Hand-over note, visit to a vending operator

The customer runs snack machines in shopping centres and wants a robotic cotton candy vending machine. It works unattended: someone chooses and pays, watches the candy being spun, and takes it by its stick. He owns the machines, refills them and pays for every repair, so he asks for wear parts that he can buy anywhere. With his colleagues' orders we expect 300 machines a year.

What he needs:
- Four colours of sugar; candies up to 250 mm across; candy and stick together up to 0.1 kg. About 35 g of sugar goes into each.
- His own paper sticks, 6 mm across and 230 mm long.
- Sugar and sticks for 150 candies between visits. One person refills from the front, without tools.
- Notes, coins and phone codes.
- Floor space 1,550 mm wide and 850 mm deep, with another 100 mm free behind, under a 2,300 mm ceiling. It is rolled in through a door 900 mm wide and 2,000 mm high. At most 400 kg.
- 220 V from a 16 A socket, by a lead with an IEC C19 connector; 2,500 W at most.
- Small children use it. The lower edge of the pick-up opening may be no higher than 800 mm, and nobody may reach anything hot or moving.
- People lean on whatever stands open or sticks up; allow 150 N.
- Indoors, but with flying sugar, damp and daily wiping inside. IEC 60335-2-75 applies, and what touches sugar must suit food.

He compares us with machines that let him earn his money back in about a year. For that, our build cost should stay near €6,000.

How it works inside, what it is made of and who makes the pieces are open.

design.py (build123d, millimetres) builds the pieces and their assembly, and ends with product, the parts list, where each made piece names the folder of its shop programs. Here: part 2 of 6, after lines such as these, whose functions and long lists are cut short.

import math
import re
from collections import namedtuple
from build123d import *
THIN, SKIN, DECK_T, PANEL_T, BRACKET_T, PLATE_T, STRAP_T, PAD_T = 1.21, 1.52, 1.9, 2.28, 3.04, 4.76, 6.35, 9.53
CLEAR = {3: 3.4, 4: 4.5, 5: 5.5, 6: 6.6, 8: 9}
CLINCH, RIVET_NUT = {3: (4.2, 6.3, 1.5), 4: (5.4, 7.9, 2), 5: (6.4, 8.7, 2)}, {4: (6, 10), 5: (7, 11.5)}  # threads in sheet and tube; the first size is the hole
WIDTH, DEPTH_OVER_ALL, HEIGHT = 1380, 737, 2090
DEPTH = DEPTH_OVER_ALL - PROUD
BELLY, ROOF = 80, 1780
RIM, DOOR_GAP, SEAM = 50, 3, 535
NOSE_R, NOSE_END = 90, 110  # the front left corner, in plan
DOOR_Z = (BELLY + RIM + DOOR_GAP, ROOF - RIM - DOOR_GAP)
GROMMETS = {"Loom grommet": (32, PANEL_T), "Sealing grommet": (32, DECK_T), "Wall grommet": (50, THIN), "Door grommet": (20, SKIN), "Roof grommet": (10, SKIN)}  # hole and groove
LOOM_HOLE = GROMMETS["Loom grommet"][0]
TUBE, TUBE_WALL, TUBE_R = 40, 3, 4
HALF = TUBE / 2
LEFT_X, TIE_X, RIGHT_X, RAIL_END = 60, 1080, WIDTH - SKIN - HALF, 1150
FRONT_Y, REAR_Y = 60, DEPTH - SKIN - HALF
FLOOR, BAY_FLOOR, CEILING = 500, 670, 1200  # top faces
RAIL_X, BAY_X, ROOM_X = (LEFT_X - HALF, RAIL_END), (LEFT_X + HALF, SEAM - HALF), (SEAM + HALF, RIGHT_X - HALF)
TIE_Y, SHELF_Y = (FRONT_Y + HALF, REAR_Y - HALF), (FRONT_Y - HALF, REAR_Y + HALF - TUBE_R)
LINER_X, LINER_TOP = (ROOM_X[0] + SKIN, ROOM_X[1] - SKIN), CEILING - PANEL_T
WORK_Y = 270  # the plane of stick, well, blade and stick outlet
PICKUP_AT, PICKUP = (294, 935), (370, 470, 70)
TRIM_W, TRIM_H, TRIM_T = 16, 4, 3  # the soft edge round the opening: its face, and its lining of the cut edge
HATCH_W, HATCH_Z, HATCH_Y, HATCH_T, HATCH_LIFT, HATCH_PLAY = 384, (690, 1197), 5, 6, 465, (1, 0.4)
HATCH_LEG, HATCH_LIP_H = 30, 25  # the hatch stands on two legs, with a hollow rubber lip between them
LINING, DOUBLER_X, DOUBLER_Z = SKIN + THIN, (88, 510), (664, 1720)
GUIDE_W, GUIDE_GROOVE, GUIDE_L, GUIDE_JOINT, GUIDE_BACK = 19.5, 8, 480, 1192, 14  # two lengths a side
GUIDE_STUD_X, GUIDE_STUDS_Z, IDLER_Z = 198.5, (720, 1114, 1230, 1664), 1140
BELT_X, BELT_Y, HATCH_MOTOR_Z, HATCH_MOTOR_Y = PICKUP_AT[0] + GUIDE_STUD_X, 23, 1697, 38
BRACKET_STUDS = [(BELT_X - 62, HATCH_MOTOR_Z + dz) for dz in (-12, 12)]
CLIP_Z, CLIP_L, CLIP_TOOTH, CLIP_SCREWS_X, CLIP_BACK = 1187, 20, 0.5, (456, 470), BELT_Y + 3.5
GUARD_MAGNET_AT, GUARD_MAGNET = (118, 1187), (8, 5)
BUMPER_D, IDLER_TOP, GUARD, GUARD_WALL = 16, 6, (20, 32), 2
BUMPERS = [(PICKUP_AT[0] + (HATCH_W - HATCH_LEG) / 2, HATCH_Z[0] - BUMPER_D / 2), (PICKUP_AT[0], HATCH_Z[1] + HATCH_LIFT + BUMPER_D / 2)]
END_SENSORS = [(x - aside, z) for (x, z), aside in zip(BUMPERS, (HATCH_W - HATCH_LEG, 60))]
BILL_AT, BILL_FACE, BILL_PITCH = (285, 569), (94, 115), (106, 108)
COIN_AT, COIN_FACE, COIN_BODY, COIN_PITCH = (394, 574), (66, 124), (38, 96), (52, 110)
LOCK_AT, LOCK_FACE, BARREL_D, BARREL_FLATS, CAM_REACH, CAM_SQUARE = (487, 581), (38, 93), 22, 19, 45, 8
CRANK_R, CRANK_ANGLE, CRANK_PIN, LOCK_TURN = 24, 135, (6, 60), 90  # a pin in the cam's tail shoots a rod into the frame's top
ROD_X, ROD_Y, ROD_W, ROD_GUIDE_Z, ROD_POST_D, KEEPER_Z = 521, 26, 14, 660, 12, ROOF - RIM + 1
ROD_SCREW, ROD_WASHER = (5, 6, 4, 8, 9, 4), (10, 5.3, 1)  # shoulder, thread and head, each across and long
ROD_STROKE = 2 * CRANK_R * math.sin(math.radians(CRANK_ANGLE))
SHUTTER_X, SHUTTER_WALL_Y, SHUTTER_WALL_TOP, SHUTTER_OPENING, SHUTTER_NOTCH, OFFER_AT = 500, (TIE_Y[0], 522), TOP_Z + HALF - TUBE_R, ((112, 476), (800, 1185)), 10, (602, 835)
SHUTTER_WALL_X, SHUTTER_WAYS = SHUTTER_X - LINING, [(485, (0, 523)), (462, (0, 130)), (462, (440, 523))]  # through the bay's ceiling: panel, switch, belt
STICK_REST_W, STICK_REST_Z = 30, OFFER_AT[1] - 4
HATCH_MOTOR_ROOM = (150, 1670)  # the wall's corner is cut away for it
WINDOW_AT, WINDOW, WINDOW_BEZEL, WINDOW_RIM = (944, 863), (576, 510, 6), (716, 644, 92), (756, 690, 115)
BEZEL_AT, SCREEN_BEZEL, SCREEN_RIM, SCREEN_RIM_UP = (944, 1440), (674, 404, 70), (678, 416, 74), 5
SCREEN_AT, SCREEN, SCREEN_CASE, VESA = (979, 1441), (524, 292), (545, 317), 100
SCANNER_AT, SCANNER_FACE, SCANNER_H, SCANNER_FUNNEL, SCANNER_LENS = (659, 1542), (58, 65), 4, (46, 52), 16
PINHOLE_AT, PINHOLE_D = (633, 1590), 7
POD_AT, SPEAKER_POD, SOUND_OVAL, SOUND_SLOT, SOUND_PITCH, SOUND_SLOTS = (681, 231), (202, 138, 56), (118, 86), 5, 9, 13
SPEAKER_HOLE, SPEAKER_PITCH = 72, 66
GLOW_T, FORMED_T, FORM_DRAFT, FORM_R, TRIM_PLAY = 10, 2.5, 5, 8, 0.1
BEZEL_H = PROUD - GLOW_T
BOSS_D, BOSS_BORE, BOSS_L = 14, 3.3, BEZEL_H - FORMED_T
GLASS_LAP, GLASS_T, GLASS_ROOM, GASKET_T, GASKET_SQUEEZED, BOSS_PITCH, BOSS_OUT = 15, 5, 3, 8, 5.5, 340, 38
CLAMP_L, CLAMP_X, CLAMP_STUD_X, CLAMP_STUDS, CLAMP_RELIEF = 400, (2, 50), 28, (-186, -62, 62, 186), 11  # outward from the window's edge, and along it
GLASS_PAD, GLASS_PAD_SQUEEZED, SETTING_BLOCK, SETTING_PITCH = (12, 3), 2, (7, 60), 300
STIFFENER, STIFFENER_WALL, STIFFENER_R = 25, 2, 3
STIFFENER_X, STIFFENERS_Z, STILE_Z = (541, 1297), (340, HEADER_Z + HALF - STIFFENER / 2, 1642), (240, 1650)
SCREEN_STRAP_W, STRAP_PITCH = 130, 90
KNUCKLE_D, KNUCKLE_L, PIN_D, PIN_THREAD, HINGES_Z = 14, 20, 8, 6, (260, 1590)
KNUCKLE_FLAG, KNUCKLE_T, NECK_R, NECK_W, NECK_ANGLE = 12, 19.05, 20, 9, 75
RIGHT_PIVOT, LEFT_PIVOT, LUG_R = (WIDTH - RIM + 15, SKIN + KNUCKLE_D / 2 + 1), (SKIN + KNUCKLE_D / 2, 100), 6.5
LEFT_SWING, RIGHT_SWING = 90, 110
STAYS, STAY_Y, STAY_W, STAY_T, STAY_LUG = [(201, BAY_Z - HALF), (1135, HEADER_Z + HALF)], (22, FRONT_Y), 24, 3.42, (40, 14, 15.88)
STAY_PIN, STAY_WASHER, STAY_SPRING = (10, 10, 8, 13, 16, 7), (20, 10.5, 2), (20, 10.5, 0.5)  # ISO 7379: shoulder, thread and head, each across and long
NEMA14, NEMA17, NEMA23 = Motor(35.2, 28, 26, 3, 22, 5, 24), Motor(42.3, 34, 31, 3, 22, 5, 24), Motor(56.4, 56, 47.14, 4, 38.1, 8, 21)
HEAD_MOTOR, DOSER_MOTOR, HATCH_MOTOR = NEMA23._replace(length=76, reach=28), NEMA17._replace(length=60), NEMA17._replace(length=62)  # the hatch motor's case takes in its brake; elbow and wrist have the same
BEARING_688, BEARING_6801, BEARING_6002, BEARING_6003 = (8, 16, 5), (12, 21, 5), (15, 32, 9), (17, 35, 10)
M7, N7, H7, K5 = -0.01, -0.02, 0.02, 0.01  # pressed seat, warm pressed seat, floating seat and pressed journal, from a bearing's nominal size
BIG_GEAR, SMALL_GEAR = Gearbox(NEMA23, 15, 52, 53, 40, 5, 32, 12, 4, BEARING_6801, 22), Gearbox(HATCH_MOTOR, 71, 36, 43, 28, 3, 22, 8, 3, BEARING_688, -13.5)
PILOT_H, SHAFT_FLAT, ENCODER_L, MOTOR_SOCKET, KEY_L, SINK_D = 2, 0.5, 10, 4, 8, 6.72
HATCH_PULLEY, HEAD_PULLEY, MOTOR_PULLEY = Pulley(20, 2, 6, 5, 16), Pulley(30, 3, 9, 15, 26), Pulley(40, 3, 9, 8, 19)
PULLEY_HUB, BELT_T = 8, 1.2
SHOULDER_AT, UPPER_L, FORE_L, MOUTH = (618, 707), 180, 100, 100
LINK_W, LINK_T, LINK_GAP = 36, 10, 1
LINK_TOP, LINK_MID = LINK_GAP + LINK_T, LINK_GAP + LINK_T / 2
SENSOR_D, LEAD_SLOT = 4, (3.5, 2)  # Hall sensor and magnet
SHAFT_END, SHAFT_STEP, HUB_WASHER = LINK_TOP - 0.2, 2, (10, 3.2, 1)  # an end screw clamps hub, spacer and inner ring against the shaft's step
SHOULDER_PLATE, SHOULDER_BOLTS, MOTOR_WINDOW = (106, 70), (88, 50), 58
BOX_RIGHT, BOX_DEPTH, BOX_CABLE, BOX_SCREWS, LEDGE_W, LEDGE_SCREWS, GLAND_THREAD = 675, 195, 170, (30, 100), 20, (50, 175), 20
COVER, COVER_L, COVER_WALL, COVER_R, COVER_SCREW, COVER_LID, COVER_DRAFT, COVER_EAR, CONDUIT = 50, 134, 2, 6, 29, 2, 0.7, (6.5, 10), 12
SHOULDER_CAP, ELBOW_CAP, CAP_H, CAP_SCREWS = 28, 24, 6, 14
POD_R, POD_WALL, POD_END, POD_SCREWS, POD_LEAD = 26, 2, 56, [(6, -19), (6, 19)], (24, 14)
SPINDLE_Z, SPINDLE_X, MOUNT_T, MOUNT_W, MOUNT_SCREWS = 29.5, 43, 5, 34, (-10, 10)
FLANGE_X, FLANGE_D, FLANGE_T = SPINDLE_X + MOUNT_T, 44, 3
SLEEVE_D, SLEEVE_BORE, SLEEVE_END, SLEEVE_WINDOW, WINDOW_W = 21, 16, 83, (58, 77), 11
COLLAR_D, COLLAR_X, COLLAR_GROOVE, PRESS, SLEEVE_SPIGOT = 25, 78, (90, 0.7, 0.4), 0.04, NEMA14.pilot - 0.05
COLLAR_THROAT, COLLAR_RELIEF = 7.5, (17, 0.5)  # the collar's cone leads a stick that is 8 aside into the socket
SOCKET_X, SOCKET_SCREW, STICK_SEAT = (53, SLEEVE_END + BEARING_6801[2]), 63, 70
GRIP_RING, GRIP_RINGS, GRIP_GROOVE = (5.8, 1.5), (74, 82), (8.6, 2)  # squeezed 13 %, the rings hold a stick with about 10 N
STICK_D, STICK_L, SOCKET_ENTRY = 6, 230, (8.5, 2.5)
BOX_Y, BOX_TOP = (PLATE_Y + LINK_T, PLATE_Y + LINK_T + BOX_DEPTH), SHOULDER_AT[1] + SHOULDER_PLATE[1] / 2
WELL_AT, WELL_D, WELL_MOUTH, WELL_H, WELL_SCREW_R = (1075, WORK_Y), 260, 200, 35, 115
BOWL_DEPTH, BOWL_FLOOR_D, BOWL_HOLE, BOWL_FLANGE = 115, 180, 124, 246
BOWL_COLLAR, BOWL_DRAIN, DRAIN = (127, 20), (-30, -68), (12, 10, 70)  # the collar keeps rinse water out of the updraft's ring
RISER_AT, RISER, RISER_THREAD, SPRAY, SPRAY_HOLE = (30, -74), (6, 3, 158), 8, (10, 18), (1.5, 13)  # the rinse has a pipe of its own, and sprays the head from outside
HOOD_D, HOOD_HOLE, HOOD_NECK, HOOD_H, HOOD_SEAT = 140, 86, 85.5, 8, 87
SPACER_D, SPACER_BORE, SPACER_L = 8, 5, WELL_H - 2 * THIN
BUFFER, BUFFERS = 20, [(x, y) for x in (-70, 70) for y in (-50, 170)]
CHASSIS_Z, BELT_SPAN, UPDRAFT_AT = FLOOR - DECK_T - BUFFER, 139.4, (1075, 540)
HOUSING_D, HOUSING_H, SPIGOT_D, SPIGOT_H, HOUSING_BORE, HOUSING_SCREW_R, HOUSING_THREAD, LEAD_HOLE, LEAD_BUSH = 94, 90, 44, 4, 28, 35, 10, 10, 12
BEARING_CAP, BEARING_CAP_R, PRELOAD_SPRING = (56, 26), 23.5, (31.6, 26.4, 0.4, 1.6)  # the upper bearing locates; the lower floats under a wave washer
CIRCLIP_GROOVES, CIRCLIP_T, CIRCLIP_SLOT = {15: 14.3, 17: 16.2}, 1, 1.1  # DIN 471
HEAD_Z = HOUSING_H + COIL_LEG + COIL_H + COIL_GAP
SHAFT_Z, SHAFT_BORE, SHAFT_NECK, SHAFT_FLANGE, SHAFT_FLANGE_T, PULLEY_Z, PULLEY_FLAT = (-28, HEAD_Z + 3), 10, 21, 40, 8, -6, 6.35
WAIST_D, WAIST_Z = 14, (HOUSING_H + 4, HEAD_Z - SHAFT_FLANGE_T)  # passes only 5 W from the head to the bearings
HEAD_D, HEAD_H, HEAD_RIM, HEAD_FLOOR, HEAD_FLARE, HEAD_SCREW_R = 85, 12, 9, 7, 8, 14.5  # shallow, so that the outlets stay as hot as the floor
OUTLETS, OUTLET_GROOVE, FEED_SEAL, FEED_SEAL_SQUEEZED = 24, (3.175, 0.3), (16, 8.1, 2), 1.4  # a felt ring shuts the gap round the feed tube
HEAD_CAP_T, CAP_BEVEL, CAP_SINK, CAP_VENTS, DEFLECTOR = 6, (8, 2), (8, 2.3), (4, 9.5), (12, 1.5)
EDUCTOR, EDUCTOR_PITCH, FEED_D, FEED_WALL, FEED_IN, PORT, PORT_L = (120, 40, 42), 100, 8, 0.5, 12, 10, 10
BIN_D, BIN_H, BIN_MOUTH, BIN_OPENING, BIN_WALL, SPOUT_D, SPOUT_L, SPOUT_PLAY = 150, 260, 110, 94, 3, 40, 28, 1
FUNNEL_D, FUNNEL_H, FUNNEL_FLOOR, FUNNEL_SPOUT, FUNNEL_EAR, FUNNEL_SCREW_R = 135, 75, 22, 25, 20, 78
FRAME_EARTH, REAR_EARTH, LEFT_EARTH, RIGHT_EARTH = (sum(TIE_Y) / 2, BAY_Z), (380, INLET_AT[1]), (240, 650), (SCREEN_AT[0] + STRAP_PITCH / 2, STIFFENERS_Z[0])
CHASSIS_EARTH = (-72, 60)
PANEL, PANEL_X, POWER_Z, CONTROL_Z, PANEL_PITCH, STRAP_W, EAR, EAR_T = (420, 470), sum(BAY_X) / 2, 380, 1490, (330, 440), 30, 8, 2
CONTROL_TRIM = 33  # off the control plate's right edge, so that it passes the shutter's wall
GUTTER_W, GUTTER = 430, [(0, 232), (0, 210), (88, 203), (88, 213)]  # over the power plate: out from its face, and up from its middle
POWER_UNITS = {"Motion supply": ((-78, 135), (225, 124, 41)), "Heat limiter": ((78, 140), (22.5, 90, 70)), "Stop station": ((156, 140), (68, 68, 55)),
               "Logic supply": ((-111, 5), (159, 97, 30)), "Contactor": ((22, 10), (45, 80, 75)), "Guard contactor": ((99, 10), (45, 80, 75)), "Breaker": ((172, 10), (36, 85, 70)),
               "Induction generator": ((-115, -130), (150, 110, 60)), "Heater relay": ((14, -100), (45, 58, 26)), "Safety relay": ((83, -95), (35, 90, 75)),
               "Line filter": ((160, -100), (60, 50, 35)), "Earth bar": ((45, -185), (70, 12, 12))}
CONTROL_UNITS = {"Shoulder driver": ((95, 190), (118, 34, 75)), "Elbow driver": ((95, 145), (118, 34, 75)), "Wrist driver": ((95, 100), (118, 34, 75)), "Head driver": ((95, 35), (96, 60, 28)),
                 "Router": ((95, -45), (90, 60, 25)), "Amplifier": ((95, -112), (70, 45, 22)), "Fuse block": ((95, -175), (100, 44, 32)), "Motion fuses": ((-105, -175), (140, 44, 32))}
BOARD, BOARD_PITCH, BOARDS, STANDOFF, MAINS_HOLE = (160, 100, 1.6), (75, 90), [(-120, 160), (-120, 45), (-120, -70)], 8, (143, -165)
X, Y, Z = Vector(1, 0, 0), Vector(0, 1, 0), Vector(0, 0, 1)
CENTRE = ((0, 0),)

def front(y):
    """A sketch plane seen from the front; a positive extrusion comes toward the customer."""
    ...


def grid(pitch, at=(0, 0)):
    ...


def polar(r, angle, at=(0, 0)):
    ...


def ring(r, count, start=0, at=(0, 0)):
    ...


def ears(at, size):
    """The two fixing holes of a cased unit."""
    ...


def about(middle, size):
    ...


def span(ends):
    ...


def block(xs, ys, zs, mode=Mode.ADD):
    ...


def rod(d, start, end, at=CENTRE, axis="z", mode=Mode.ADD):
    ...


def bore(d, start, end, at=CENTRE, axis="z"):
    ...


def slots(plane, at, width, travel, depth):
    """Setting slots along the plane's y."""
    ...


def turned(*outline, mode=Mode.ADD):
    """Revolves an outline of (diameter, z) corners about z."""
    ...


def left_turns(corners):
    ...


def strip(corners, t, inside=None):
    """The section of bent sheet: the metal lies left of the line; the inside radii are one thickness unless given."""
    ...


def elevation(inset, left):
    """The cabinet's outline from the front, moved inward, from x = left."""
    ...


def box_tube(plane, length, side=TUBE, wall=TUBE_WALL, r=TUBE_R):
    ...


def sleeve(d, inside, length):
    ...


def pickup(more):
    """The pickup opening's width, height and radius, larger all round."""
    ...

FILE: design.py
def make_left_door():
    edge = SEAM - DOOR_GAP / 2
    with BuildPart() as part:
        line = [(0, NOSE_END), (0, 0), (edge, 0), (edge, SHELF_Y[0] - SKIN)]
        extrude(Plane.XY.offset(DOOR_Z[0]) * strip(line, SKIN, [NOSE_R - SKIN, SKIN]), span(DOOR_Z))
        with BuildSketch(front(SKIN)):
            with Locations(PICKUP_AT):
                RectangleRounded(*pickup(TRIM_T))
            for at, (w, h) in ((BILL_AT, BILL_FACE), (COIN_AT, COIN_BODY)):
                with Locations(at):
                    RectangleRounded(w + 1, h + 1, 1)
        extrude(amount=SKIN, mode=Mode.SUBTRACT)
        bore(CLEAR[4], 0, SKIN, grid(COIN_PITCH, COIN_AT), "y")
        with BuildSketch(front(SKIN)), Locations(LOCK_AT):  # a double D, so that the lock's case can't turn
            Circle(BARREL_D / 2 + 0.2)
            Rectangle(BARREL_FLATS + 0.3, 2 * BARREL_D, mode=Mode.INTERSECT)
        extrude(amount=SKIN, mode=Mode.SUBTRACT)
    return part.part


GUIDES_X = about(PICKUP_AT[0], 2 * GUIDE_STUD_X)
LONG_STUDS = [(x, z) for x in GUIDES_X for z in GUIDE_STUDS_Z] + BUMPERS + END_SENSORS
GUARD_STUD = (GUIDES_X[0], GUIDE_STUDS_Z[2])
SENSOR_STUDS = [(x, z) for x in GUIDES_X for z in GUIDE_STUDS_Z[:2]] + [GUARD_STUD]
BILL_STUDS = grid(BILL_PITCH, BILL_AT)


def make_door_doubler():
    """Spot welded behind the left door; it carries the press-in studs, so that none shows outside"""
    with BuildPart() as part:
        block(DOUBLER_X, (SKIN, LINING), DOUBLER_Z)
        block((DOUBLER_X[0], BILL_AT[0] + BILL_PITCH[0] / 2 + 12), (SKIN, LINING), (BILL_AT[1] - BILL_PITCH[1] / 2 - 16, DOUBLER_Z[0]))  # behind stay and bill acceptor
        with BuildSketch(front(LINING)):
            with Locations(PICKUP_AT):
                RectangleRounded(*pickup(TRIM_T))
            with Locations(BILL_AT):
                RectangleRounded(BILL_FACE[0] + 1, BILL_FACE[1] + 1, 1)
        extrude(amount=THIN, mode=Mode.SUBTRACT)
        bore(4, SKIN, LINING, [*LONG_STUDS, *BILL_STUDS, *BRACKET_STUDS, (BELT_X, IDLER_Z), LEFT_EARTH], "y")
    return part.part


def rod_slot(play, levels):
    block(about(ROD_X, ROD_W + play), about(ROD_Y + PLATE_T / 2, PLATE_T + play), levels, Mode.SUBTRACT)


def make_door_rib():
    """Closes the left door at top and bottom and keeps its curve; the upper one guides the lock's rod"""
    edge = SEAM - DOOR_GAP / 2 - SKIN
    with BuildPart() as part:
        extrude(strip([(SKIN, NOSE_R + 2), (SKIN, SKIN), (SEAM - 6, SKIN)], 15, [NOSE_R - SKIN - 15]), BRACKET_T)
        block((ROD_X - ROD_W, edge), (5, ROD_Y + 11), (0, BRACKET_T))
        rod_slot(0.6, (0, BRACKET_T))
    return part.part


def make_rod_keeper():
    levels = KEEPER_Z, KEEPER_Z + PLATE_T
    with BuildPart() as part:
        block((ROD_X - ROD_W - 2, SEAM + 12), (SKIN, SHELF_Y[0]), levels)
        rod_slot(1.6, levels)
    return part.part


CRANK = polar(CRANK_R, CRANK_ANGLE)
CRANK_AT = polar(CRANK_R, CRANK_ANGLE, LOCK_AT)


def make_lock_rod():
    """Its foot reaches over the lock's barrel to the pin of the cam."""
    (x, z), (left, right), top = CRANK_AT, about(ROD_X, ROD_W), DOOR_Z[1] + 1.5 + ROD_STROKE
    near, far, bridge = x + 6.5, LOCK_AT[0] - CRANK_R - 8, z + 33
    with BuildPart() as part:
        with BuildSketch(front(ROD_Y + PLATE_T)):
            Polygon((far, z - 9), (near, z - 9), (near, bridge), (right, bridge), (right, top - 3), (right - 2, top), (left + 2, top), (left, top - 3),
                    (left, bridge + ROD_W), (far, bridge + ROD_W), align=None)
            with Locations(((x + LOCK_AT[0] - CRANK_R) / 2, z)):
                SlotCenterToCenter(CRANK_R + CRANK[0], CRANK_PIN[0] + 0.3, mode=Mode.SUBTRACT)
            with Locations((ROD_X, ROD_GUIDE_Z + ROD_STROKE / 2)):
                SlotOverall(ROD_STROKE + ROD_SCREW[0], ROD_SCREW[0] + 0.3, 90, mode=Mode.SUBTRACT)
        extrude(amount=PLATE_T)
    return part.part


ROD_POST_L, ROD_POST_THREAD = ROD_Y - ROD_WASHER[2] - SKIN, 10


def make_rod_post():
    with BuildPart() as part:
        rod(ROD_POST_D, 0, ROD_POST_L)
        bore(3.3, 0, ROD_POST_L)
        bore(ROD_SCREW[2], ROD_POST_L - ROD_POST_THREAD, ROD_POST_L)
    return part.part


def make_stay_lug():
    """About its screw. It is welded flat on a rail or on the right door's stiffener, or by its long end to the left door's doubler."""
    w, nose, t = STAY_LUG
    with BuildPart() as part:
        block(about(0, w), (LINING - STAY_Y[0], nose), (0, t))
        fillet(part.edges().filter_by(Axis.Z).group_by(Axis.Y)[-1], 8)
        bore(STAY_PIN[2], 0, t)
    return part.part


def stay_reach(x, pivot, swing):
    """From the door's screw to the frame's, with the door wide open."""
    return math.dist(polar(STAY_Y[0] - pivot[1], swing + 90, polar(x - pivot[0], swing, pivot)), (x, STAY_Y[1]))


def slotted_stay(far):
    near = span(STAY_Y) - 6
    with BuildPart() as part:
        with BuildSketch():
            with Locations((0, far / 2)):
                SlotCenterToCenter(far, STAY_W, 90)
            with Locations((0, (near + far) / 2)):
                SlotOverall(far - near + STAY_PIN[0] + 0.1, STAY_PIN[0] + 0.3, 90, mode=Mode.SUBTRACT)
            Circle(STAY_PIN[0] / 2 + 0.15, mode=Mode.SUBTRACT)
        extrude(amount=STAY_T)
    return part.part


def make_short_stay():
    return slotted_stay(stay_reach(STAYS[0][0], LEFT_PIVOT, -LEFT_SWING))


def make_door_stay():
    return slotted_stay(stay_reach(STAYS[1][0], RIGHT_PIVOT, RIGHT_SWING))


def make_hinge_lug():
    x, y = LEFT_PIVOT
    with BuildPart() as part:
        with BuildSketch():
            Polygon((x, y - LUG_R), (LEFT_X - 25, y - LUG_R), (LEFT_X - 15, TIE_Y[0]), (LEFT_X + 15, TIE_Y[0]), (LEFT_X + 15, y + LUG_R), (x, y + LUG_R), align=None)
            with Locations(LEFT_PIVOT):
                Circle(LUG_R)
        extrude(amount=-PAD_T)
        bore(PIN_THREAD, -PAD_T, 0, [LEFT_PIVOT])
    return part.part


def make_hinge_gusset():
    """Carries the right door's pin, between rim and post"""
    with BuildPart() as part:
        block((WIDTH - RIM + 2, RIGHT_X + HALF - TUBE_R), (SKIN, SHELF_Y[0]), (-PAD_T, 0))
        bore(PIN_THREAD, -PAD_T, 0, [RIGHT_PIVOT])
    return part.part


def make_door_knuckle():
    """A barrel with a flag toward -x, whose +y face is welded to the left door."""
    r = KNUCKLE_D / 2
    with BuildPart() as part:
        with BuildSketch():
            Circle(r)
            Polygon((0, r), (-KNUCKLE_FLAG, r), (-KNUCKLE_FLAG, r - 3), polar(r, 215), (0, 0), align=None)
        extrude(amount=KNUCKLE_T)
        bore(PIN_D + 0.1, 0, KNUCKLE_T)
    return part.part


def make_hinge_neck():
    """A gooseneck about its pin; it reaches round the rim's edge and is welded to two faces of the right door's stile."""
    outer, door, stile = NECK_R + NECK_W, SKIN - RIGHT_PIVOT[1], STIFFENER_X[1] - RIGHT_PIVOT[0]
    with BuildPart() as part:
        with BuildSketch():
            Polygon((0, 0), polar(2 * outer, NECK_ANGLE), (-2 * outer, outer), (-2 * outer, 0), align=None)
            Circle(NECK_R, mode=Mode.SUBTRACT)
            Rectangle(2 * outer, NECK_W, NECK_ANGLE, (Align.MIN, Align.CENTER))
            Circle(outer, mode=Mode.INTERSECT)
            Circle(KNUCKLE_D / 2)
            with Locations((stile + STIFFENER_R, door + STIFFENER)):
                Rectangle(STIFFENER + NECK_W, NECK_W, align=Align.MIN)
            with Locations((stile, door)):
                Rectangle(STIFFENER, STIFFENER, align=Align.MIN, mode=Mode.SUBTRACT)
        extrude(amount=KNUCKLE_T)
        bore(PIN_D + 0.1, 0, KNUCKLE_T)
    return part.part


def make_lock_cam():
    with BuildPart() as part:
        with BuildSketch():
            with Locations((CAM_REACH / 2 - 6, 0)):
                SlotOverall(CAM_REACH + 12, 24)
            with Locations(polar(CRANK_R / 2, CRANK_ANGLE)):
                SlotCenterToCenter(CRANK_R, 16, CRANK_ANGLE)
            Rectangle(CAM_SQUARE + 0.2, CAM_SQUARE + 0.2, mode=Mode.SUBTRACT)
        extrude(amount=PLATE_T)
        bore(CRANK_PIN[0] + 0.1, 0, PLATE_T, [CRANK])
    return part.part


def make_cam_pin():
    return make_pin(*CRANK_PIN)


CLIP_SCREWS = [(x, CLIP_Z) for x in CLIP_SCREWS_X]
HATCH_LIP = about(PICKUP_AT[0], HATCH_W - 2 * HATCH_LEG), (HATCH_Y, HATCH_Y + HATCH_T), (HATCH_Z[0], HATCH_Z[0] + HATCH_LIP_H)


def sliding_panel():
    faces = HATCH_Y, HATCH_Y + HATCH_T
    with BuildSketch(front(faces[1])) as blank, Locations((PICKUP_AT[0], sum(HATCH_Z) / 2)):
        RectangleRounded(HATCH_W, span(HATCH_Z), 4)
    extrude(blank.sketch, HATCH_T)
    bore(CLEAR[3], *faces, CLIP_SCREWS, "y")
    bore(GUARD_MAGNET[0] + 0.1, *faces, [GUARD_MAGNET_AT], "y")


def make_hatch():
    with BuildPart() as part:
        sliding_panel()
        block(*HATCH_LIP, Mode.SUBTRACT)
    return part.part


def make_shutter():
    """Its x is the cabinet's y."""
    with BuildPart() as part:
        sliding_panel()
        slots(front(HATCH_Y + HATCH_T), [(WORK_Y, HATCH_Z[0])], SHUTTER_NOTCH, 2 * (OFFER_AT[1] - HATCH_Z[0]), HATCH_T)
    return part.part


def make_shutter_wall():
    (near, far), (ys, zs), faces = SHUTTER_WALL_Y, SHUTTER_OPENING, (SHUTTER_WALL_X, SHUTTER_WALL_X + THIN)
    with BuildPart() as part:
        line = [(ROOM_X[0], far), (faces[0], far), (faces[0], near), (ROOM_X[0], near)]
        extrude(Plane.XY.offset(BAY_FLOOR) * strip(line, THIN), SHUTTER_WALL_TOP - BAY_FLOOR)
        block((BAY_X[1], ROOM_X[0]), (0, DEPTH), (LINER_TOP, ROOF), Mode.SUBTRACT)
        block(BAY_X, (0, HATCH_MOTOR_ROOM[0]), (HATCH_MOTOR_ROOM[1], ROOF), Mode.SUBTRACT)
        with BuildSketch(Plane.YZ.offset(faces[0])):
            with Locations((sum(ys) / 2, sum(zs) / 2)):
                RectangleRounded(span(ys), span(zs), 30)
            with Locations((WORK_Y, zs[0])):
                RectangleRounded(STICK_REST_W, 2 * (STICK_REST_Z - zs[0]), 6, mode=Mode.SUBTRACT)
        extrude(amount=THIN, mode=Mode.SUBTRACT)
        bore(4, *faces, [*LONG_STUDS, *BRACKET_STUDS, (BELT_X, IDLER_Z)], "x")
    return part.part


def guide_section():
    """About the line of its studs; the groove opens toward -x."""
    floor = HATCH_W / 2 + HATCH_PLAY[0] - GUIDE_STUD_X
    lip, low, high = floor - GUIDE_GROOVE, HATCH_Y - HATCH_PLAY[1], HATCH_Y + HATCH_T + HATCH_PLAY[1]
    return [(lip, LINING), (lip + GUIDE_W, LINING), (lip + GUIDE_W, GUIDE_BACK), (lip, GUIDE_BACK), (lip, high), (floor, high), (floor, low), (lip, low)]


def make_hatch_guide():
    with BuildPart() as part:
        with BuildSketch():
            Polygon(*guide_section(), align=None)
        extrude(amount=GUIDE_L / 2, both=True)
        holes = {side * (abs(z - GUIDE_JOINT) - GUIDE_L / 2) for z in (*GUIDE_STUDS_Z, IDLER_Z) for side in (-1, 1)}  # it fits any of its four places
        bore(CLEAR[4], SKIN, GUIDE_BACK, [(0, z) for z in sorted(holes)], "y")
    return part.part


def make_hatch_bracket():
    faces, at = (HATCH_MOTOR_Y - PANEL_T, HATCH_MOTOR_Y), (BELT_X, HATCH_MOTOR_Z)
    with BuildPart() as part:
        line = [(BELT_X - 72, LINING), (BELT_X - 42, LINING), (BELT_X - 42, faces[0]), (BELT_X + 21, faces[0])]
        extrude(Plane.XY.offset(HATCH_MOTOR_Z) * strip(line, PANEL_T), 21, both=True)
        bore(NEMA17.pilot + 0.3, *faces, [at], "y")
        bore(CLEAR[3], *faces, grid(NEMA17.pitch, at), "y")
        slots(front(LINING + PANEL_T), BRACKET_STUDS, CLEAR[4], 4, PANEL_T)  # to tighten the belt
    return part.part


def belt_radius(pulley):
    """Of the pulley's tips, where the belt lies."""
    return pulley.teeth * pulley.pitch / math.tau - 0.3


def make_idler_guard():
    """Keeps a customer's fingers out of the belt's nip"""
    (w, up), top = GUARD, BELT_Y + IDLER_TOP
    with BuildPart() as part:
        block(about(BELT_X, w + 2 * GUARD_WALL), (GUIDE_BACK, top + GUARD_WALL), (IDLER_Z - w / 2 - GUARD_WALL, IDLER_Z + up))
        fillet(part.edges().filter_by(Axis.Y).group_by(Axis.Z)[0], 3)
        block(about(BELT_X, w), (GUIDE_BACK, top), (IDLER_Z - w / 2, IDLER_Z + up), Mode.SUBTRACT)
        bore(CLEAR[4], top, top + GUARD_WALL, [(BELT_X, IDLER_Z)], "y")
    return part.part


BELT_RUN = BELT_X - belt_radius(HATCH_PULLEY)


def make_belt_clip():
    """Nine teeth mesh with the belt's, and the clip plate shuts the belt in."""
    back, edge, levels = HATCH_Y + HATCH_T, BELT_Y - HATCH_PULLEY.width / 2, about(CLIP_Z, CLIP_L)
    with BuildPart() as part:
        block((CLIP_SCREWS_X[0] - 7, CLIP_SCREWS_X[1] + 7), (back, CLIP_BACK), levels)
        block((CLIP_SCREWS_X[1], BELT_RUN + 3), (edge - 2, CLIP_BACK), levels)
        block((BELT_RUN - BELT_T, BELT_RUN), (edge, CLIP_BACK), levels, Mode.SUBTRACT)
        for k in range(-4, 5):
            block((BELT_RUN - CLIP_TOOTH, BELT_RUN), (edge, CLIP_BACK), about(CLIP_Z + k * HATCH_PULLEY.pitch, 0.8))
        bore(CLEAR[3], back, CLIP_BACK, CLIP_SCREWS, "y")
    return part.part


def make_clip_plate():
    faces = CLIP_BACK, CLIP_BACK + THIN
    with BuildPart() as part:
        block((CLIP_SCREWS_X[0] - 7, BELT_RUN + 3), faces, about(CLIP_Z, CLIP_L))
        fillet(part.edges().filter_by(Axis.Y), 2)
        bore(CLEAR[3], *faces, CLIP_SCREWS, "y")
    return part.part


# ---------------------------------------------------------------- right door
CLAMP_SIDES = [(0, WINDOW[0] / 2), (90, WINDOW[1] / 2), (180, WINDOW[0] / 2), (270, WINDOW[1] / 2)]
WINDOW_BOSSES = [polar(v, angle + 90, polar(half + BOSS_OUT, angle, WINDOW_AT)) for angle, half in CLAMP_SIDES for v in about(0, BOSS_PITCH)]
GLASS_STUDS = [polar(v, angle + 90, polar(half + CLAMP_STUD_X, angle, WINDOW_AT)) for angle, half in CLAMP_SIDES for v in CLAMP_STUDS]  # their heads lie under the white rim

SCREEN_BOSSES = grid((440, 356), BEZEL_AT)
SPEAKER_SCREWS = grid(SPEAKER_PITCH, POD_AT)
POD_BOSSES = [(x, POD_AT[1]) for x in about(POD_AT[0], 150)]
STRAP_SCREWS = [(x, z) for x in about(SCREEN_AT[0], STRAP_PITCH) for z in STIFFENERS_Z[1:]]


def make_right_door():
    edge, lip = SEAM + DOOR_GAP / 2, SHELF_Y[0] - SKIN
    with BuildPart() as part:
        extrude(strip([(edge - 17, lip), (edge, lip), (edge, 0), (WIDTH, 0)], SKIN), ROOF)  # the left door shuts on the lip
        extrude(Plane.XZ * elevation(RIM + DOOR_GAP, 0), FRONT_Y, both=True, mode=Mode.INTERSECT)
        with BuildSketch(front(SKIN)):
            with Locations(WINDOW_AT):
                RectangleRounded(*WINDOW)
            with Locations(SCREEN_AT):
                RectangleRounded(SCREEN_CASE[0] + 2, SCREEN_CASE[1] + 2, 2)
        extrude(amount=SKIN, mode=Mode.SUBTRACT)
        bore(SPEAKER_HOLE, 0, SKIN, [POD_AT], "y")
        bore(GROMMETS["Door grommet"][0], 0, SKIN, [SCANNER_AT], "y")
        bore(CLEAR[4], 0, SKIN, WINDOW_BOSSES + SCREEN_BOSSES + POD_BOSSES + SPEAKER_SCREWS, "y")
        bore(4, 0, SKIN, GLASS_STUDS, "y")
    return part.part


def make_door_stiffener():
    with BuildPart() as part:
        box_tube(Plane.YZ, span(STIFFENER_X), STIFFENER, STIFFENER_WALL, STIFFENER_R)
        bore(RIVET_NUT[4][0], 0, STIFFENER / 2, [(x - STIFFENER_X[0], 0) for x in about(SCREEN_AT[0], STRAP_PITCH)], "y")
    return part.part


def make_door_stile():
    with BuildPart() as part:
        box_tube(Plane.XY, span(STILE_Z), STIFFENER, STIFFENER_WALL, STIFFENER_R)
    return part.part


def formed_body(face, window=None, inset=0, below=0):
    """A drafted, round-shouldered boss on z = 0; with inset, the room inside a formed shell, which is its tool."""
    lean, top = math.tan(math.radians(FORM_DRAFT)), BEZEL_H - inset
    with BuildPart() as part:
        for size, side, mode in ((face, -1, Mode.ADD), (window, 1, Mode.SUBTRACT))[:2 if window else 1]:
            grow = side * (inset - below * lean)
            with BuildSketch(Plane.XY.offset(-below)):
                RectangleRounded(size[0] + 2 * grow, size[1] + 2 * grow, size[2] + grow)
            extrude(amount=top + below, taper=-side * FORM_DRAFT, mode=mode)
        fillet(part.faces().sort_by(Axis.Z)[-1].edges(), FORM_R - inset)
    return part.part


def formed_shell(face, window=None):
    add(formed_body(face, window))
    add(formed_body(face, window, FORMED_T, 1), mode=Mode.SUBTRACT)
    split(bisect_by=Plane.XY.offset(TRIM_PLAY))  # the bosses bear, not the trimmed edge


def make_window_bezel():
    with BuildPart() as part:
        formed_shell(WINDOW_BEZEL, WINDOW)
    return part.part


def from_bezel(at):
    return at[0] - BEZEL_AT[0], at[1] - BEZEL_AT[1]


def make_screen_bezel():
    with BuildPart() as part:
        formed_shell(SCREEN_BEZEL)
        with BuildSketch(), Locations(from_bezel(SCREEN_AT)):
            RectangleRounded(*SCREEN, 4)
        extrude(amount=BEZEL_H, mode=Mode.SUBTRACT)
        bore(BARREL_D + 0.4, 0, BEZEL_H, [from_bezel(SCANNER_AT)])
        bore(PINHOLE_D, 0, BEZEL_H, [from_bezel(PINHOLE_AT)])
    return part.part


def sound_slots():
    """Place and length of each slot in the speaker's oval."""
    xs = [(k - SOUND_SLOTS // 2) * SOUND_PITCH for k in range(SOUND_SLOTS)]
    return [(x, round(SOUND_OVAL[1] * (1 - abs(2 * x / SOUND_OVAL[0]) ** 2.4) ** 0.5)) for x in xs]


def make_speaker_pod():
    with BuildPart() as part:
        formed_shell(SPEAKER_POD)
        with BuildSketch():
            for x, length in sound_slots():
                with Locations((x, 0)):
                    SlotOverall(length, SOUND_SLOT, 90)
        extrude(amount=BEZEL_H, mode=Mode.SUBTRACT)
    return part.part


def make_bezel_boss():
    return sleeve(BOSS_D, BOSS_BORE, BOSS_L)


def make_window_rim():
    with BuildPart() as part:
        with BuildSketch(Plane.XZ), Locations(WINDOW_AT):
            RectangleRounded(*WINDOW_RIM)
            RectangleRounded(*WINDOW, mode=Mode.SUBTRACT)
        extrude(amount=GLOW_T)
        bore(CLEAR[8], -GLOW_T, 0, WINDOW_BOSSES, "y")
    return part.part


def make_screen_rim():
    with BuildPart() as part:
        with BuildSketch(Plane.XZ):
            with Locations((BEZEL_AT[0], BEZEL_AT[1] + SCREEN_RIM_UP)):
                RectangleRounded(*SCREEN_RIM)
            with Locations(SCREEN_AT):
                RectangleRounded(SCREEN_CASE[0] + 2, SCREEN_CASE[1] + 2, 2, mode=Mode.SUBTRACT)
        extrude(amount=GLOW_T)
        bore(CLEAR[8], -GLOW_T, 0, SCREEN_BOSSES, "y")
        bore(LOOM_HOLE, -GLOW_T, 0, [SCANNER_AT], "y")
    return part.part


GLASS = (WINDOW[0] + 2 * GLASS_LAP, WINDOW[1] + 2 * GLASS_LAP)
GASKET, CLAMP_LIP = (*GLASS, 3), -GASKET_SQUEEZED - GLASS_T - GLASS_PAD_SQUEEZED


def make_window_gasket():
    with BuildPart() as part:
        with BuildSketch():
            RectangleRounded(*GASKET)
            RectangleRounded(*WINDOW, mode=Mode.SUBTRACT)
        extrude(amount=-GASKET_T)
    return part.part


def make_glass_clamp():
    """x runs outward from the window's edge; z = 0 is the door's inner face. It holds the pane through a foam pad."""
    web = GLASS_LAP + GLASS_ROOM
    with BuildPart() as part:
        extrude(Plane.XZ * strip([(CLAMP_X[1], 0), (web, 0), (web, CLAMP_LIP), (CLAMP_X[0], CLAMP_LIP)], SKIN), CLAMP_L / 2, both=True)
        bore(CLEAR[4], -SKIN, 0, [(CLAMP_STUD_X, y) for y in CLAMP_STUDS])
        bore(CLAMP_RELIEF, -SKIN, 0, [(BOSS_OUT, y) for y in about(0, BOSS_PITCH)])  # clear of the bezel's screws
    return part.part


def make_screen_strap():
    faces = SKIN + STIFFENER, SKIN + STIFFENER + PANEL_T
    with BuildPart() as part:
        block(about(SCREEN_AT[0], SCREEN_STRAP_W), faces, (STIFFENERS_Z[1] - 12, STIFFENERS_Z[2] + 12))
        fillet(part.edges().filter_by(Axis.Y), 5)
        bore(CLEAR[4], *faces, STRAP_SCREWS + grid(VESA, SCREEN_AT), "y")  # VESA 100
    return part.part


# ---------------------------------------------------------------- electrical plates and board
BOARD_HOLES = [(k * BOARD_PITCH[0], y) for k in (-1, 0, 1) for y in about(0, BOARD_PITCH[1])]
BOARD_POSTS = [(u + x, v + y) for u, v in BOARDS for x, y in BOARD_HOLES]


def unit_screws(units):
    return [p for unit in units.values() for p in ears(*unit)]


def mounting_plate(units, trim=0):
    with BuildSketch() as blank, Locations((-trim / 2, 0)):
        RectangleRounded(PANEL[0] - trim, PANEL[1], 6)
    extrude(blank.sketch, -PANEL_T)
    bore(CLEAR[5], -PANEL_T, 0, grid(PANEL_PITCH))
    bore(CLINCH[4][0], -PANEL_T, 0, unit_screws(units))


def make_power_plate():
    with BuildPart() as part:
        mounting_plate(POWER_UNITS)
        bore(LOOM_HOLE, -PANEL_T, 0, [MAINS_HOLE])
    return part.part


def make_drip_gutter():
    """Roofs the mains units and sheds to both sides of them; the plate's upper screws hold it"""
    with BuildPart() as part:
        extrude(Plane.ZY * strip(GUTTER, THIN), GUTTER_W / 2, both=True)
        bore(CLEAR[5], 0, THIN, grid(PANEL_PITCH)[1::2])
    return part.part


def make_control_plate():
    with BuildPart() as part:
        mounting_plate(CONTROL_UNITS, CONTROL_TRIM)
        bore(4.2, -PANEL_T, 0, BOARD_POSTS)
    return part.part


def make_axis_board():
    """Four stepper channels, four sensor plugs, two switched outputs and a port for a driver, on an RS-485 bus."""
    with BuildPart() as part:
        with BuildSketch():
            Rectangle(*BOARD[:2])
        extrude(amount=BOARD[2])
        bore(3.2, 0, BOARD[2], BOARD_HOLES)
    return part.part


# ---------------------------------------------------------------- arm
BOX_LID_SCREWS = [(BOX_Y[0] + y, BOX_TOP - 12) for y in BOX_SCREWS]
BOX_TOP_SCREWS = [(LINER_X[0] + LEDGE_W / 2, BOX_Y[0] + y) for y in LEDGE_SCREWS]
BOX_OUTLET, LID_Z = (BOX_Y[0] + BOX_CABLE, SHOULDER_AT[1]), BOX_TOP + SKIN


def make_shoulder_box():
    wall = BOX_Y[0], BOX_Y[0] + PANEL_T
    with BuildPart() as part:
        line = [(LINER_X[0], BOX_Y[0]), (BOX_RIGHT, BOX_Y[0]), (BOX_RIGHT, BOX_Y[1]), (LINER_X[0], BOX_Y[1])]
        extrude(Plane.XY.offset(FLOOR) * strip(line, PANEL_T), BOX_TOP - FLOOR)
        with BuildSketch(front(wall[1])), Locations(SHOULDER_AT):
            RectangleRounded(MOTOR_WINDOW, MOTOR_WINDOW, 4)
        extrude(amount=PANEL_T, mode=Mode.SUBTRACT)
        bore(CLEAR[5], *wall, grid(SHOULDER_BOLTS, SHOULDER_AT), "y")
        bore(CLINCH[4][0], BOX_RIGHT - PANEL_T, BOX_RIGHT, BOX_LID_SCREWS, "x")
        bore(GLAND_THREAD + 0.3, BOX_RIGHT - PANEL_T, BOX_RIGHT, [BOX_OUTLET], "x")  # M20 conduit gland, EN 60423
    return part.part


def make_box_lid():
    with BuildPart() as part:
        line = [(LINER_X[0], LID_Z), (BOX_RIGHT, LID_Z), (BOX_RIGHT, BOX_TOP - 20)]
        extrude(front(BOX_Y[0]) * strip(line, SKIN), BOX_DEPTH, Y)
        bore(CLEAR[4], BOX_RIGHT, BOX_RIGHT + SKIN, BOX_LID_SCREWS, "x")
        bore(CLEAR[4], LID_Z, LID_Z + SKIN, BOX_TOP_SCREWS)
    return part.part


def make_lid_ledge():
    levels = LID_Z - PLATE_T, LID_Z
    with BuildPart() as part:
        block((LINER_X[0], LINER_X[0] + LEDGE_W), (BOX_TOP_SCREWS[0][1] - 10, BOX_TOP_SCREWS[1][1] + 10), levels)
        bore(4, *levels, BOX_TOP_SCREWS)
    return part.part


def gear_screws(gear, x=0):
    return ring(gear.circle / 2, 4, 45, (x, 0))


def head_room(thread):
    """Diameter and depth of the counterbore for an ISO 4762 head."""
    return {3: 6, 4: 7.5, 5: 9}[thread], thread + 0.3


def lead_slot(gear, x, z=0):
    with BuildSketch(Plane.XY.offset(z)) as slot, Locations((x + math.copysign(gear.d / 2 - 1, gear.home), 0)):
        SlotOverall(9, LEAD_SLOT[0])
    return slot.sketch


def gear_seat(gear, x, top):
    """A gearbox's pilot and support bearing from behind, its screws from the front, and the home sensor's hole and lead slot."""
    back, (_, race, width) = top - LINK_T, gear.bearing
    bore(race - 3, back, top, [(x, 0)])
    bore(race + M7, back, back + PILOT_H + width, [(x, 0)])
    bore(gear.pilot, back, back + PILOT_H, [(x, 0)])
    with Locations(Location((x, 0, back + PILOT_H), (180, 0, 0))):
        CounterSinkHole(race / 2 - 2, race / 2 + 0.3, 0.3, 90)  # lead-in
    with Locations(*[(*p, top) for p in gear_screws(gear, x)]):
        CounterBoreHole(CLEAR[gear.thread] / 2, head_room(gear.thread)[0] / 2, head_room(gear.thread)[1], LINK_T)
    bore(SENSOR_D, back, top, [(x + gear.home, 0)])
    extrude(lead_slot(gear, x, back), LEAD_SLOT[1], mode=Mode.SUBTRACT)


def keyway_reach(gear):
    return gear.shaft / 2 + 0.45 * gear.key


def keyed_hub(gear, half_width):
    """Bore with a DIN 6885 keyway, a set screw from the side, and the home magnet's pocket."""
    bore(gear.shaft, LINK_GAP, LINK_TOP)
    block((0, keyway_reach(gear)), about(0, gear.key), (LINK_GAP, LINK_TOP), Mode.SUBTRACT)
    bore(4, 0, half_width, [(0, LINK_MID)], "y")
    bore(SENSOR_D + 0.1, LINK_GAP, LINK_GAP + 2, [(gear.home, 0)])


def make_shoulder_plate():
    with BuildPart() as part:
        with BuildSketch():
            RectangleRounded(*SHOULDER_PLATE, 3)
        extrude(amount=-LINK_T)
        gear_seat(BIG_GEAR, 0, 0)
        with GridLocations(*SHOULDER_BOLTS, 2, 2):
            CounterBoreHole(CLEAR[5] / 2, head_room(5)[0] / 2, head_room(5)[1], LINK_T)
    return part.part


def link(length, gear):
    with BuildSketch(Plane.XY.offset(LINK_GAP)) as shape, Locations((length / 2, 0)):
        SlotCenterToCenter(length, LINK_W)
    extrude(shape.sketch, LINK_T)
    keyed_hub(gear, LINK_W / 2)
    gear_seat(SMALL_GEAR, length, LINK_TOP)
    with Locations((length - COVER_SCREW, 0, LINK_TOP)):
        CounterBoreHole(CLEAR[3] / 2, head_room(3)[0] / 2, head_room(3)[1], LINK_T)


def make_upper_link():
    with BuildPart() as part:
        link(UPPER_L, BIG_GEAR)
    return part.part


ELBOW_CAP_SCREWS = ring(CAP_SCREWS / 2 + 1, 2, -45)


def make_forearm():
    with BuildPart() as part:
        link(FORE_L, SMALL_GEAR)
        bore(3, LINK_GAP, LINK_TOP, ELBOW_CAP_SCREWS)
    return part.part


def make_wrist_plate():
    with BuildPart() as part:
        with BuildSketch(Plane.XY.offset(LINK_GAP)):
            Circle(POD_R)
            Rectangle(SPINDLE_X, 2 * POD_R, align=(Align.MIN, Align.CENTER))
        extrude(amount=LINK_T)
        keyed_hub(SMALL_GEAR, POD_R)
        bore(3, LINK_GAP, LINK_TOP, POD_SCREWS)
        bore(3, SPINDLE_X - 9, SPINDLE_X, [(y, LINK_MID - 1) for y in MOUNT_SCREWS], "x")
        bore(2.5, SPINDLE_X - 12, SPINDLE_X, [(y, LINK_MID - 1) for y in MOUNT_SCREWS], "x")
    return part.part


# The spindle's pieces have z along the stick, from the wrist's axis, and y toward the window.
MOUNT_HOLES = [(x, LINK_MID - 1 - SPINDLE_Z) for x in MOUNT_SCREWS]


def make_spindle_mount():
    levels = SPINDLE_X, FLANGE_X
    with BuildPart() as part:
        block(about(0, MOUNT_W), (LINK_GAP - SPINDLE_Z, MOUNT_W / 2), levels)
        fillet(part.edges().filter_by(Axis.Z), 4)
        bore(NEMA14.pilot, *levels)
        bore(CLEAR[3], *levels, grid(NEMA14.pitch) + MOUNT_HOLES)
    return part.part


def sleeve_window():
    with BuildSketch(Plane.XZ) as window, Locations((0, sum(SLEEVE_WINDOW) / 2)):
        RectangleRounded(WINDOW_W, span(SLEEVE_WINDOW), 3)
    return window.sketch


def make_chuck_sleeve():
    shoulder = FLANGE_X + FLANGE_T
    with BuildPart() as part:
        rod(SLEEVE_SPIGOT, FLANGE_X - PILOT_H, FLANGE_X)
        rod(FLANGE_D, FLANGE_X, shoulder)
        rod(SLEEVE_D + PRESS, shoulder, SLEEVE_END)
        chamfer(part.edges().sort_by(Axis.Z)[-1], 0.4)
        bore(SLEEVE_BORE, SPINDLE_X, SLEEVE_END)
        bore(CLEAR[3], FLANGE_X, shoulder, grid(NEMA14.pitch))
        extrude(sleeve_window(), SLEEVE_D, both=True, mode=Mode.SUBTRACT)
    return part.part


def make_chuck_collar():
    seat, (relief, deep), (z, width, depth) = SOCKET_X[1], COLLAR_RELIEF, COLLAR_GROOVE
    with BuildPart() as part:
        turned((SLEEVE_D + 0.6, COLLAR_X), (COLLAR_D, COLLAR_X), (COLLAR_D, MOUTH), (COLLAR_D - 3, MOUTH), (COLLAR_THROAT, seat + deep + 1), (COLLAR_THROAT, seat + deep),
               (relief, seat + deep), (relief, seat), (SLEEVE_D + M7, seat), (SLEEVE_D + M7, COLLAR_X + 0.3))
        turned((COLLAR_D - 2 * depth, z), (COLLAR_D, z), (COLLAR_D, z + width), (COLLAR_D - 2 * depth, z + width), mode=Mode.SUBTRACT)
    return part.part


def make_stick_socket():
    d, (start, end) = BEARING_6801[0] + K5, SOCKET_X
    with BuildPart() as part:
        turned((NEMA14.shaft, start), (d, start), (d, end - 0.4), (d - 0.8, end), (SOCKET_ENTRY[0], end), (STICK_D + 0.2, end - SOCKET_ENTRY[1]), (STICK_D + 0.2, STICK_SEAT), (NEMA14.shaft, STICK_SEAT))
        for z in GRIP_RINGS:
            bore(GRIP_GROOVE[0], *about(z, GRIP_GROOVE[1]))
        bore(3, 0, d, [(0, SOCKET_SCREW)], "y")
    return part.part


def pod_body(r, end):
    """Round-topped, with a domed heel about the wrist's axis."""
    with BuildPart() as part:
        with BuildSketch(Plane.YZ) as section:
            with Locations((0, SPINDLE_Z)):
                Circle(r)
                Rectangle(2 * r, SPINDLE_Z - LINK_GAP, align=(Align.CENTER, Align.MAX))
        extrude(amount=end)
        revolve(section.sketch.faces()[0].split(Plane.ZX), Axis.Z, 180)
    return part.part


POD_SEAT = SPINDLE_Z + 4  # under the heads of the pod's screws


def make_pod():
    with BuildPart() as part:
        add(pod_body(POD_R, POD_END))
        fillet(part.faces().sort_by(Axis.X)[-1].edges().sort_by(Axis.Z)[1:], 3)
        add(pod_body(POD_R - POD_WALL, POD_END - POD_WALL), mode=Mode.SUBTRACT)
        block((-POD_R - 1, SPINDLE_X + 0.3), about(0, 3 * POD_R), (0, LINK_TOP), Mode.SUBTRACT)
        for x, y in POD_SCREWS:
            block(about(x, 9), about(y * 20 / 19, 10), (LINK_TOP, POD_SEAT + 2))
        bore(CLEAR[3], LINK_TOP, POD_SEAT, POD_SCREWS)
        bore(6.2, POD_SEAT, SPINDLE_Z + POD_R, POD_SCREWS)
        with BuildSketch(Plane.YZ.offset(POD_END)), Locations((0, SPINDLE_Z / 2 - POD_R)):
            SlotCenterToCenter(SPINDLE_Z + 2 * POD_R, SLEEVE_D + 1, 90)
        extrude(amount=-POD_WALL, mode=Mode.SUBTRACT)
        bore(7, 0, POD_R, [POD_LEAD], "y")  # the spindle's lead
    return part.part


def cover_body(inset=0):
    """The cover's outside or, inset, the room in it."""
    with BuildPart() as part:
        with BuildSketch():
            RectangleRounded(COVER - 2 * inset, COVER - 2 * inset, COVER_R - inset)
        extrude(amount=inset - COVER_L, taper=COVER_DRAFT)
        fillet(part.faces().sort_by(Axis.Z)[0].edges(), 3 - inset)
    return part.part


def make_motor_cover():
    across, deep = COVER_EAR
    with BuildPart() as part:
        add(cover_body())
        with BuildSketch(), Locations((2 - COVER_SCREW, 0)):
            SlotCenterToCenter(4, across)
        extrude(amount=-deep, taper=COVER_DRAFT)
        add(cover_body(COVER_WALL), mode=Mode.SUBTRACT)
        bore(2.3, -deep, 0, [(-COVER_SCREW, 0)])
        with BuildSketch(Plane.XY.offset(-COVER_L)):
            SlotOverall(2 * CONDUIT + 3, CONDUIT + 1)  # conduit in and out
        extrude(amount=COVER_WALL, mode=Mode.SUBTRACT)
    return part.part


def make_cover_lid():
    with BuildPart() as part:
        with BuildSketch():
            RectangleRounded(COVER, COVER, COVER_R)
            with Locations((4 - COVER_SCREW, 0)):
                SlotCenterToCenter(8, COVER_EAR[0] + 2)
        extrude(amount=COVER_LID)
        bore(SMALL_GEAR.d + 0.5, 0, COVER_LID)
        bore(CLEAR[3], 0, COVER_LID, [(-COVER_SCREW, 0)])
        bore(5, 0, COVER_LID, [(-SMALL_GEAR.d / 2 - 1, 0)])  # the home sensor's lead
    return part.part


def pivot_cap(d, screws, thread):
    with BuildPart() as part:
        rod(d, 0, CAP_H)
        fillet(part.edges().sort_by(Axis.Z)[-1], 1 if len(screws) > 1 else 3)
        bore(CLEAR[thread], 0, CAP_H, screws)
    return part.part


def make_shoulder_cap():
    return pivot_cap(SHOULDER_CAP, CENTRE, 4)


def make_elbow_cap():
    with BuildPart() as part:
        add(pivot_cap(ELBOW_CAP, ELBOW_CAP_SCREWS, 3))
        bore(HUB_WASHER[0] + 0.5, 0, HUB_WASHER[2] + 2.2)  # over the shaft's end screw
    return part.part


# ---------------------------------------------------------------- well and spinner
# Spun pieces: the inside as (radius, z) from the clamped face, and its corner radii
WELL_RIM_LINE = [(WELL_MOUTH / 2, 0), (WELL_D / 2 - THIN, 0), (WELL_D / 2 - THIN, WELL_H - THIN)], [3]
BOWL_LINE = [(BOWL_HOLE / 2, 0), (BOWL_FLOOR_D / 2, 0), (WELL_MOUTH / 2, BOWL_DEPTH), (BOWL_FLANGE / 2, BOWL_DEPTH)], [6, 4]
HOOD_LINE = [(HOOD_HOLE / 2, 0), (HOOD_D / 2 - THIN, 0), (HOOD_D / 2 - THIN, HOOD_H)], [3]
FUNNEL_LINE = [(FEED_D / 2, 0), (FUNNEL_FLOOR / 2 - 2, 0), (FUNNEL_D / 2 - THIN, FUNNEL_H - 12), (FUNNEL_D / 2 - THIN, FUNNEL_H)], [4, 6]
BIN_LID_LINE = [(0, 0), (BIN_MOUTH / 2 + 1.5, 0), (BIN_MOUTH / 2 + 1.5, 14)], [1.5]


def spun_line(line, t=THIN, outside=False):
    """Corners and radii of the face that a mandrel or, outside, a mould forms."""
    corners, radii = line
    return corners, [r + t * (left == outside) for r, left in zip(radii, left_turns(corners))]


def spun(line):
    corners, radii = line
    revolve(Plane.XZ * strip(corners[::-1], THIN, radii[::-1]), Axis.Z)


def make_well_rim():
    with BuildPart() as part:
        spun(WELL_RIM_LINE)
        bore(CLEAR[4], -THIN, 0, ring(WELL_SCREW_R, 6))
    return part.part


def make_bowl():
    with BuildPart() as part:
        spun(BOWL_LINE)
        bore(CLEAR[4], BOWL_DEPTH - THIN, BOWL_DEPTH, ring(WELL_SCREW_R, 6))
        bore(DRAIN[1], -THIN, 0, [BOWL_DRAIN])
        bore(RISER[0] + 0.1, -THIN, 0, [RISER_AT])
    return part.part


def make_bowl_collar():
    return sleeve(BOWL_COLLAR[0], BOWL_HOLE, BOWL_COLLAR[1])


def make_drain_spout():
    return sleeve(*DRAIN)


def make_rinse_riser():
    return sleeve(*RISER)


def make_drip_hood():
    """Sheds sugar and water over the bowl's collar; the updraft comes out under its skirt."""
    with BuildPart() as part:
        spun(HOOD_LINE)
    return part.part


def make_spacer():
    return sleeve(SPACER_D, SPACER_BORE, SPACER_L)


HOUSING_SCREWS, HEAD_SCREWS, VENT_HOLES = ring(HOUSING_SCREW_R, 4, 45), ring(HEAD_SCREW_R, 3), ring(CAP_VENTS[1], 6, 30)
BEARING_CAP_SCREWS, COIL_LEAD = ring(BEARING_CAP_R, 3, 90), (0, -HOUSING_SCREW_R)
EDUCTOR_SCREWS = [(x, 0) for x in about(0, EDUCTOR_PITCH)]


def make_chassis():
    (left, near), (right, far) = BUFFERS[0], BUFFERS[-1]
    with BuildPart() as part:
        with BuildSketch():
            with Locations((0, (near + far) / 2)):
                RectangleRounded(right - left + 30, far - near + 30, 12)
            with Locations((0, BELT_SPAN)):  # slots to tighten the belt
                SlotCenterToCenter(3, HEAD_MOTOR.pilot + 0.4, 90, mode=Mode.SUBTRACT)
                with GridLocations(HEAD_MOTOR.pitch, HEAD_MOTOR.pitch, 2, 2):
                    SlotCenterToCenter(3, 4.8, 90, mode=Mode.SUBTRACT)
        extrude(amount=-PLATE_T)
        for d, points in ((SPIGOT_D + 0.3, CENTRE), (CLEAR[4] + 0.3, HOUSING_SCREWS), (CLEAR[6], BUFFERS), (LEAD_BUSH, [COIL_LEAD]), (DRAIN[0] + 10, [BOWL_DRAIN]), (4, [*EDUCTOR_SCREWS, CHASSIS_EARTH])):
            bore(d, -PLATE_T, 0, points)
    return part.part


UPPER_SEAT, LOWER_SEAT = (BEARING_6003[1] + N7, BEARING_6003[2]), (BEARING_6002[1] + H7, BEARING_6002[2] + PRELOAD_SPRING[3])
BEARINGS_Z = {15: -SPIGOT_H, 17: HOUSING_H - BEARING_6003[2]}  # their undersides, by bore


def make_spindle_housing():
    (upper, sunk), (lower, raised) = UPPER_SEAT, LOWER_SEAT
    with BuildPart() as part:
        turned((lower + 1, -SPIGOT_H), (SPIGOT_D, -SPIGOT_H), (SPIGOT_D, 0), (HOUSING_D, 0), (HOUSING_D, HOOD_SEAT), (HOOD_NECK, HOOD_SEAT), (HOOD_NECK, HOUSING_H),
               (upper + 1, HOUSING_H), (upper, HOUSING_H - 0.5), (upper, HOUSING_H - sunk), (HOUSING_BORE, HOUSING_H - sunk),
               (HOUSING_BORE, raised - SPIGOT_H), (lower, raised - SPIGOT_H), (lower, 0.5 - SPIGOT_H))
        for d, core, face, way, points in ((4, 3.3, 0, 1, HOUSING_SCREWS), (4, 3.3, HOUSING_H, -1, HOUSING_SCREWS), (3, 2.5, HOUSING_H, -1, BEARING_CAP_SCREWS)):
            bore(d, face, face + way * HOUSING_THREAD, points)
            bore(core, face, face + way * (HOUSING_THREAD + 3), points)
        bore(LEAD_HOLE, 0, HOUSING_H, [COIL_LEAD])  # sealed round the coil's leads with silicone
    return part.part


def make_bearing_cap():
    with BuildPart() as part:
        add(sleeve(*BEARING_CAP, DECK_T))
        bore(CLEAR[3], 0, DECK_T, BEARING_CAP_SCREWS)
    return part.part


def shaft_steps():
    """Pulley seat, lower journal, relief, upper journal and shoulder, as (diameter, z)."""
    (small, _, width), large, low, relief = BEARING_6002, BEARING_6003[0], SHAFT_Z[0], BEARING_6003[0] - 0.1
    first, second = (z - CIRCLIP_SLOT for z in BEARINGS_Z.values())
    return [(small - 1, low), (small - 0.03, low + 0.5), (small - 0.03, first), (small + K5, first + CIRCLIP_SLOT), (small + K5, width - SPIGOT_H), (relief, width - SPIGOT_H),
            (relief, second), (large + K5, second + CIRCLIP_SLOT), (large + K5, HOUSING_H), (SHAFT_NECK, HOUSING_H)]


HEAD_SPIGOT = FEED_SEAL[0] - 0.04


def make_head_shaft():
    d, (low, high), (neck, under) = BEARING_6002[0], SHAFT_Z, WAIST_Z
    with BuildPart() as part:
        turned((SHAFT_BORE, low), *shaft_steps(), (SHAFT_NECK, neck), (WAIST_D, neck), (WAIST_D, under), (SHAFT_FLANGE, under), (SHAFT_FLANGE, HEAD_Z),
               (HEAD_SPIGOT, HEAD_Z), (HEAD_SPIGOT, high - 0.5), (HEAD_SPIGOT - 1, high), (SHAFT_BORE, high))
        for size, z in BEARINGS_Z.items():
            turned((CIRCLIP_GROOVES[size], z), (SHAFT_NECK, z), (SHAFT_NECK, z - CIRCLIP_SLOT), (CIRCLIP_GROOVES[size], z - CIRCLIP_SLOT), mode=Mode.SUBTRACT)
        bore(4, under, HEAD_Z, HEAD_SCREWS)
        block(about(0, d), (d / 2 - SHAFT_FLAT, d), about(PULLEY_Z - PULLEY_HUB / 2, PULLEY_FLAT), Mode.SUBTRACT)
    return part.part


HEAD_CUP, HEAD_SEAT = HEAD_D - 2 * HEAD_RIM, SHAFT_Z[1] - HEAD_Z + FEED_SEAL_SQUEEZED


def make_sugar_head():
    """The melt climbs the flared wall and leaves through grooves in the rim, on which the cap is clamped."""
    with BuildPart() as part:
        turned((FEED_SEAL[0], 0), (HEAD_D, 0), (HEAD_D, HEAD_H), (HEAD_CUP, HEAD_H), (HEAD_CUP - HEAD_FLARE, HEAD_FLOOR), (SHAFT_BORE, HEAD_FLOOR), (SHAFT_BORE, HEAD_SEAT), (FEED_SEAL[0], HEAD_SEAT))
        bore(CLEAR[4], 0, HEAD_FLOOR, HEAD_SCREWS)
        with BuildSketch(Plane.XY.offset(HEAD_H)), PolarLocations((HEAD_D - HEAD_RIM) / 2, OUTLETS):
            Rectangle(HEAD_RIM + 4, OUTLET_GROOVE[0])
        extrude(amount=-OUTLET_GROOVE[1], mode=Mode.SUBTRACT)
    return part.part
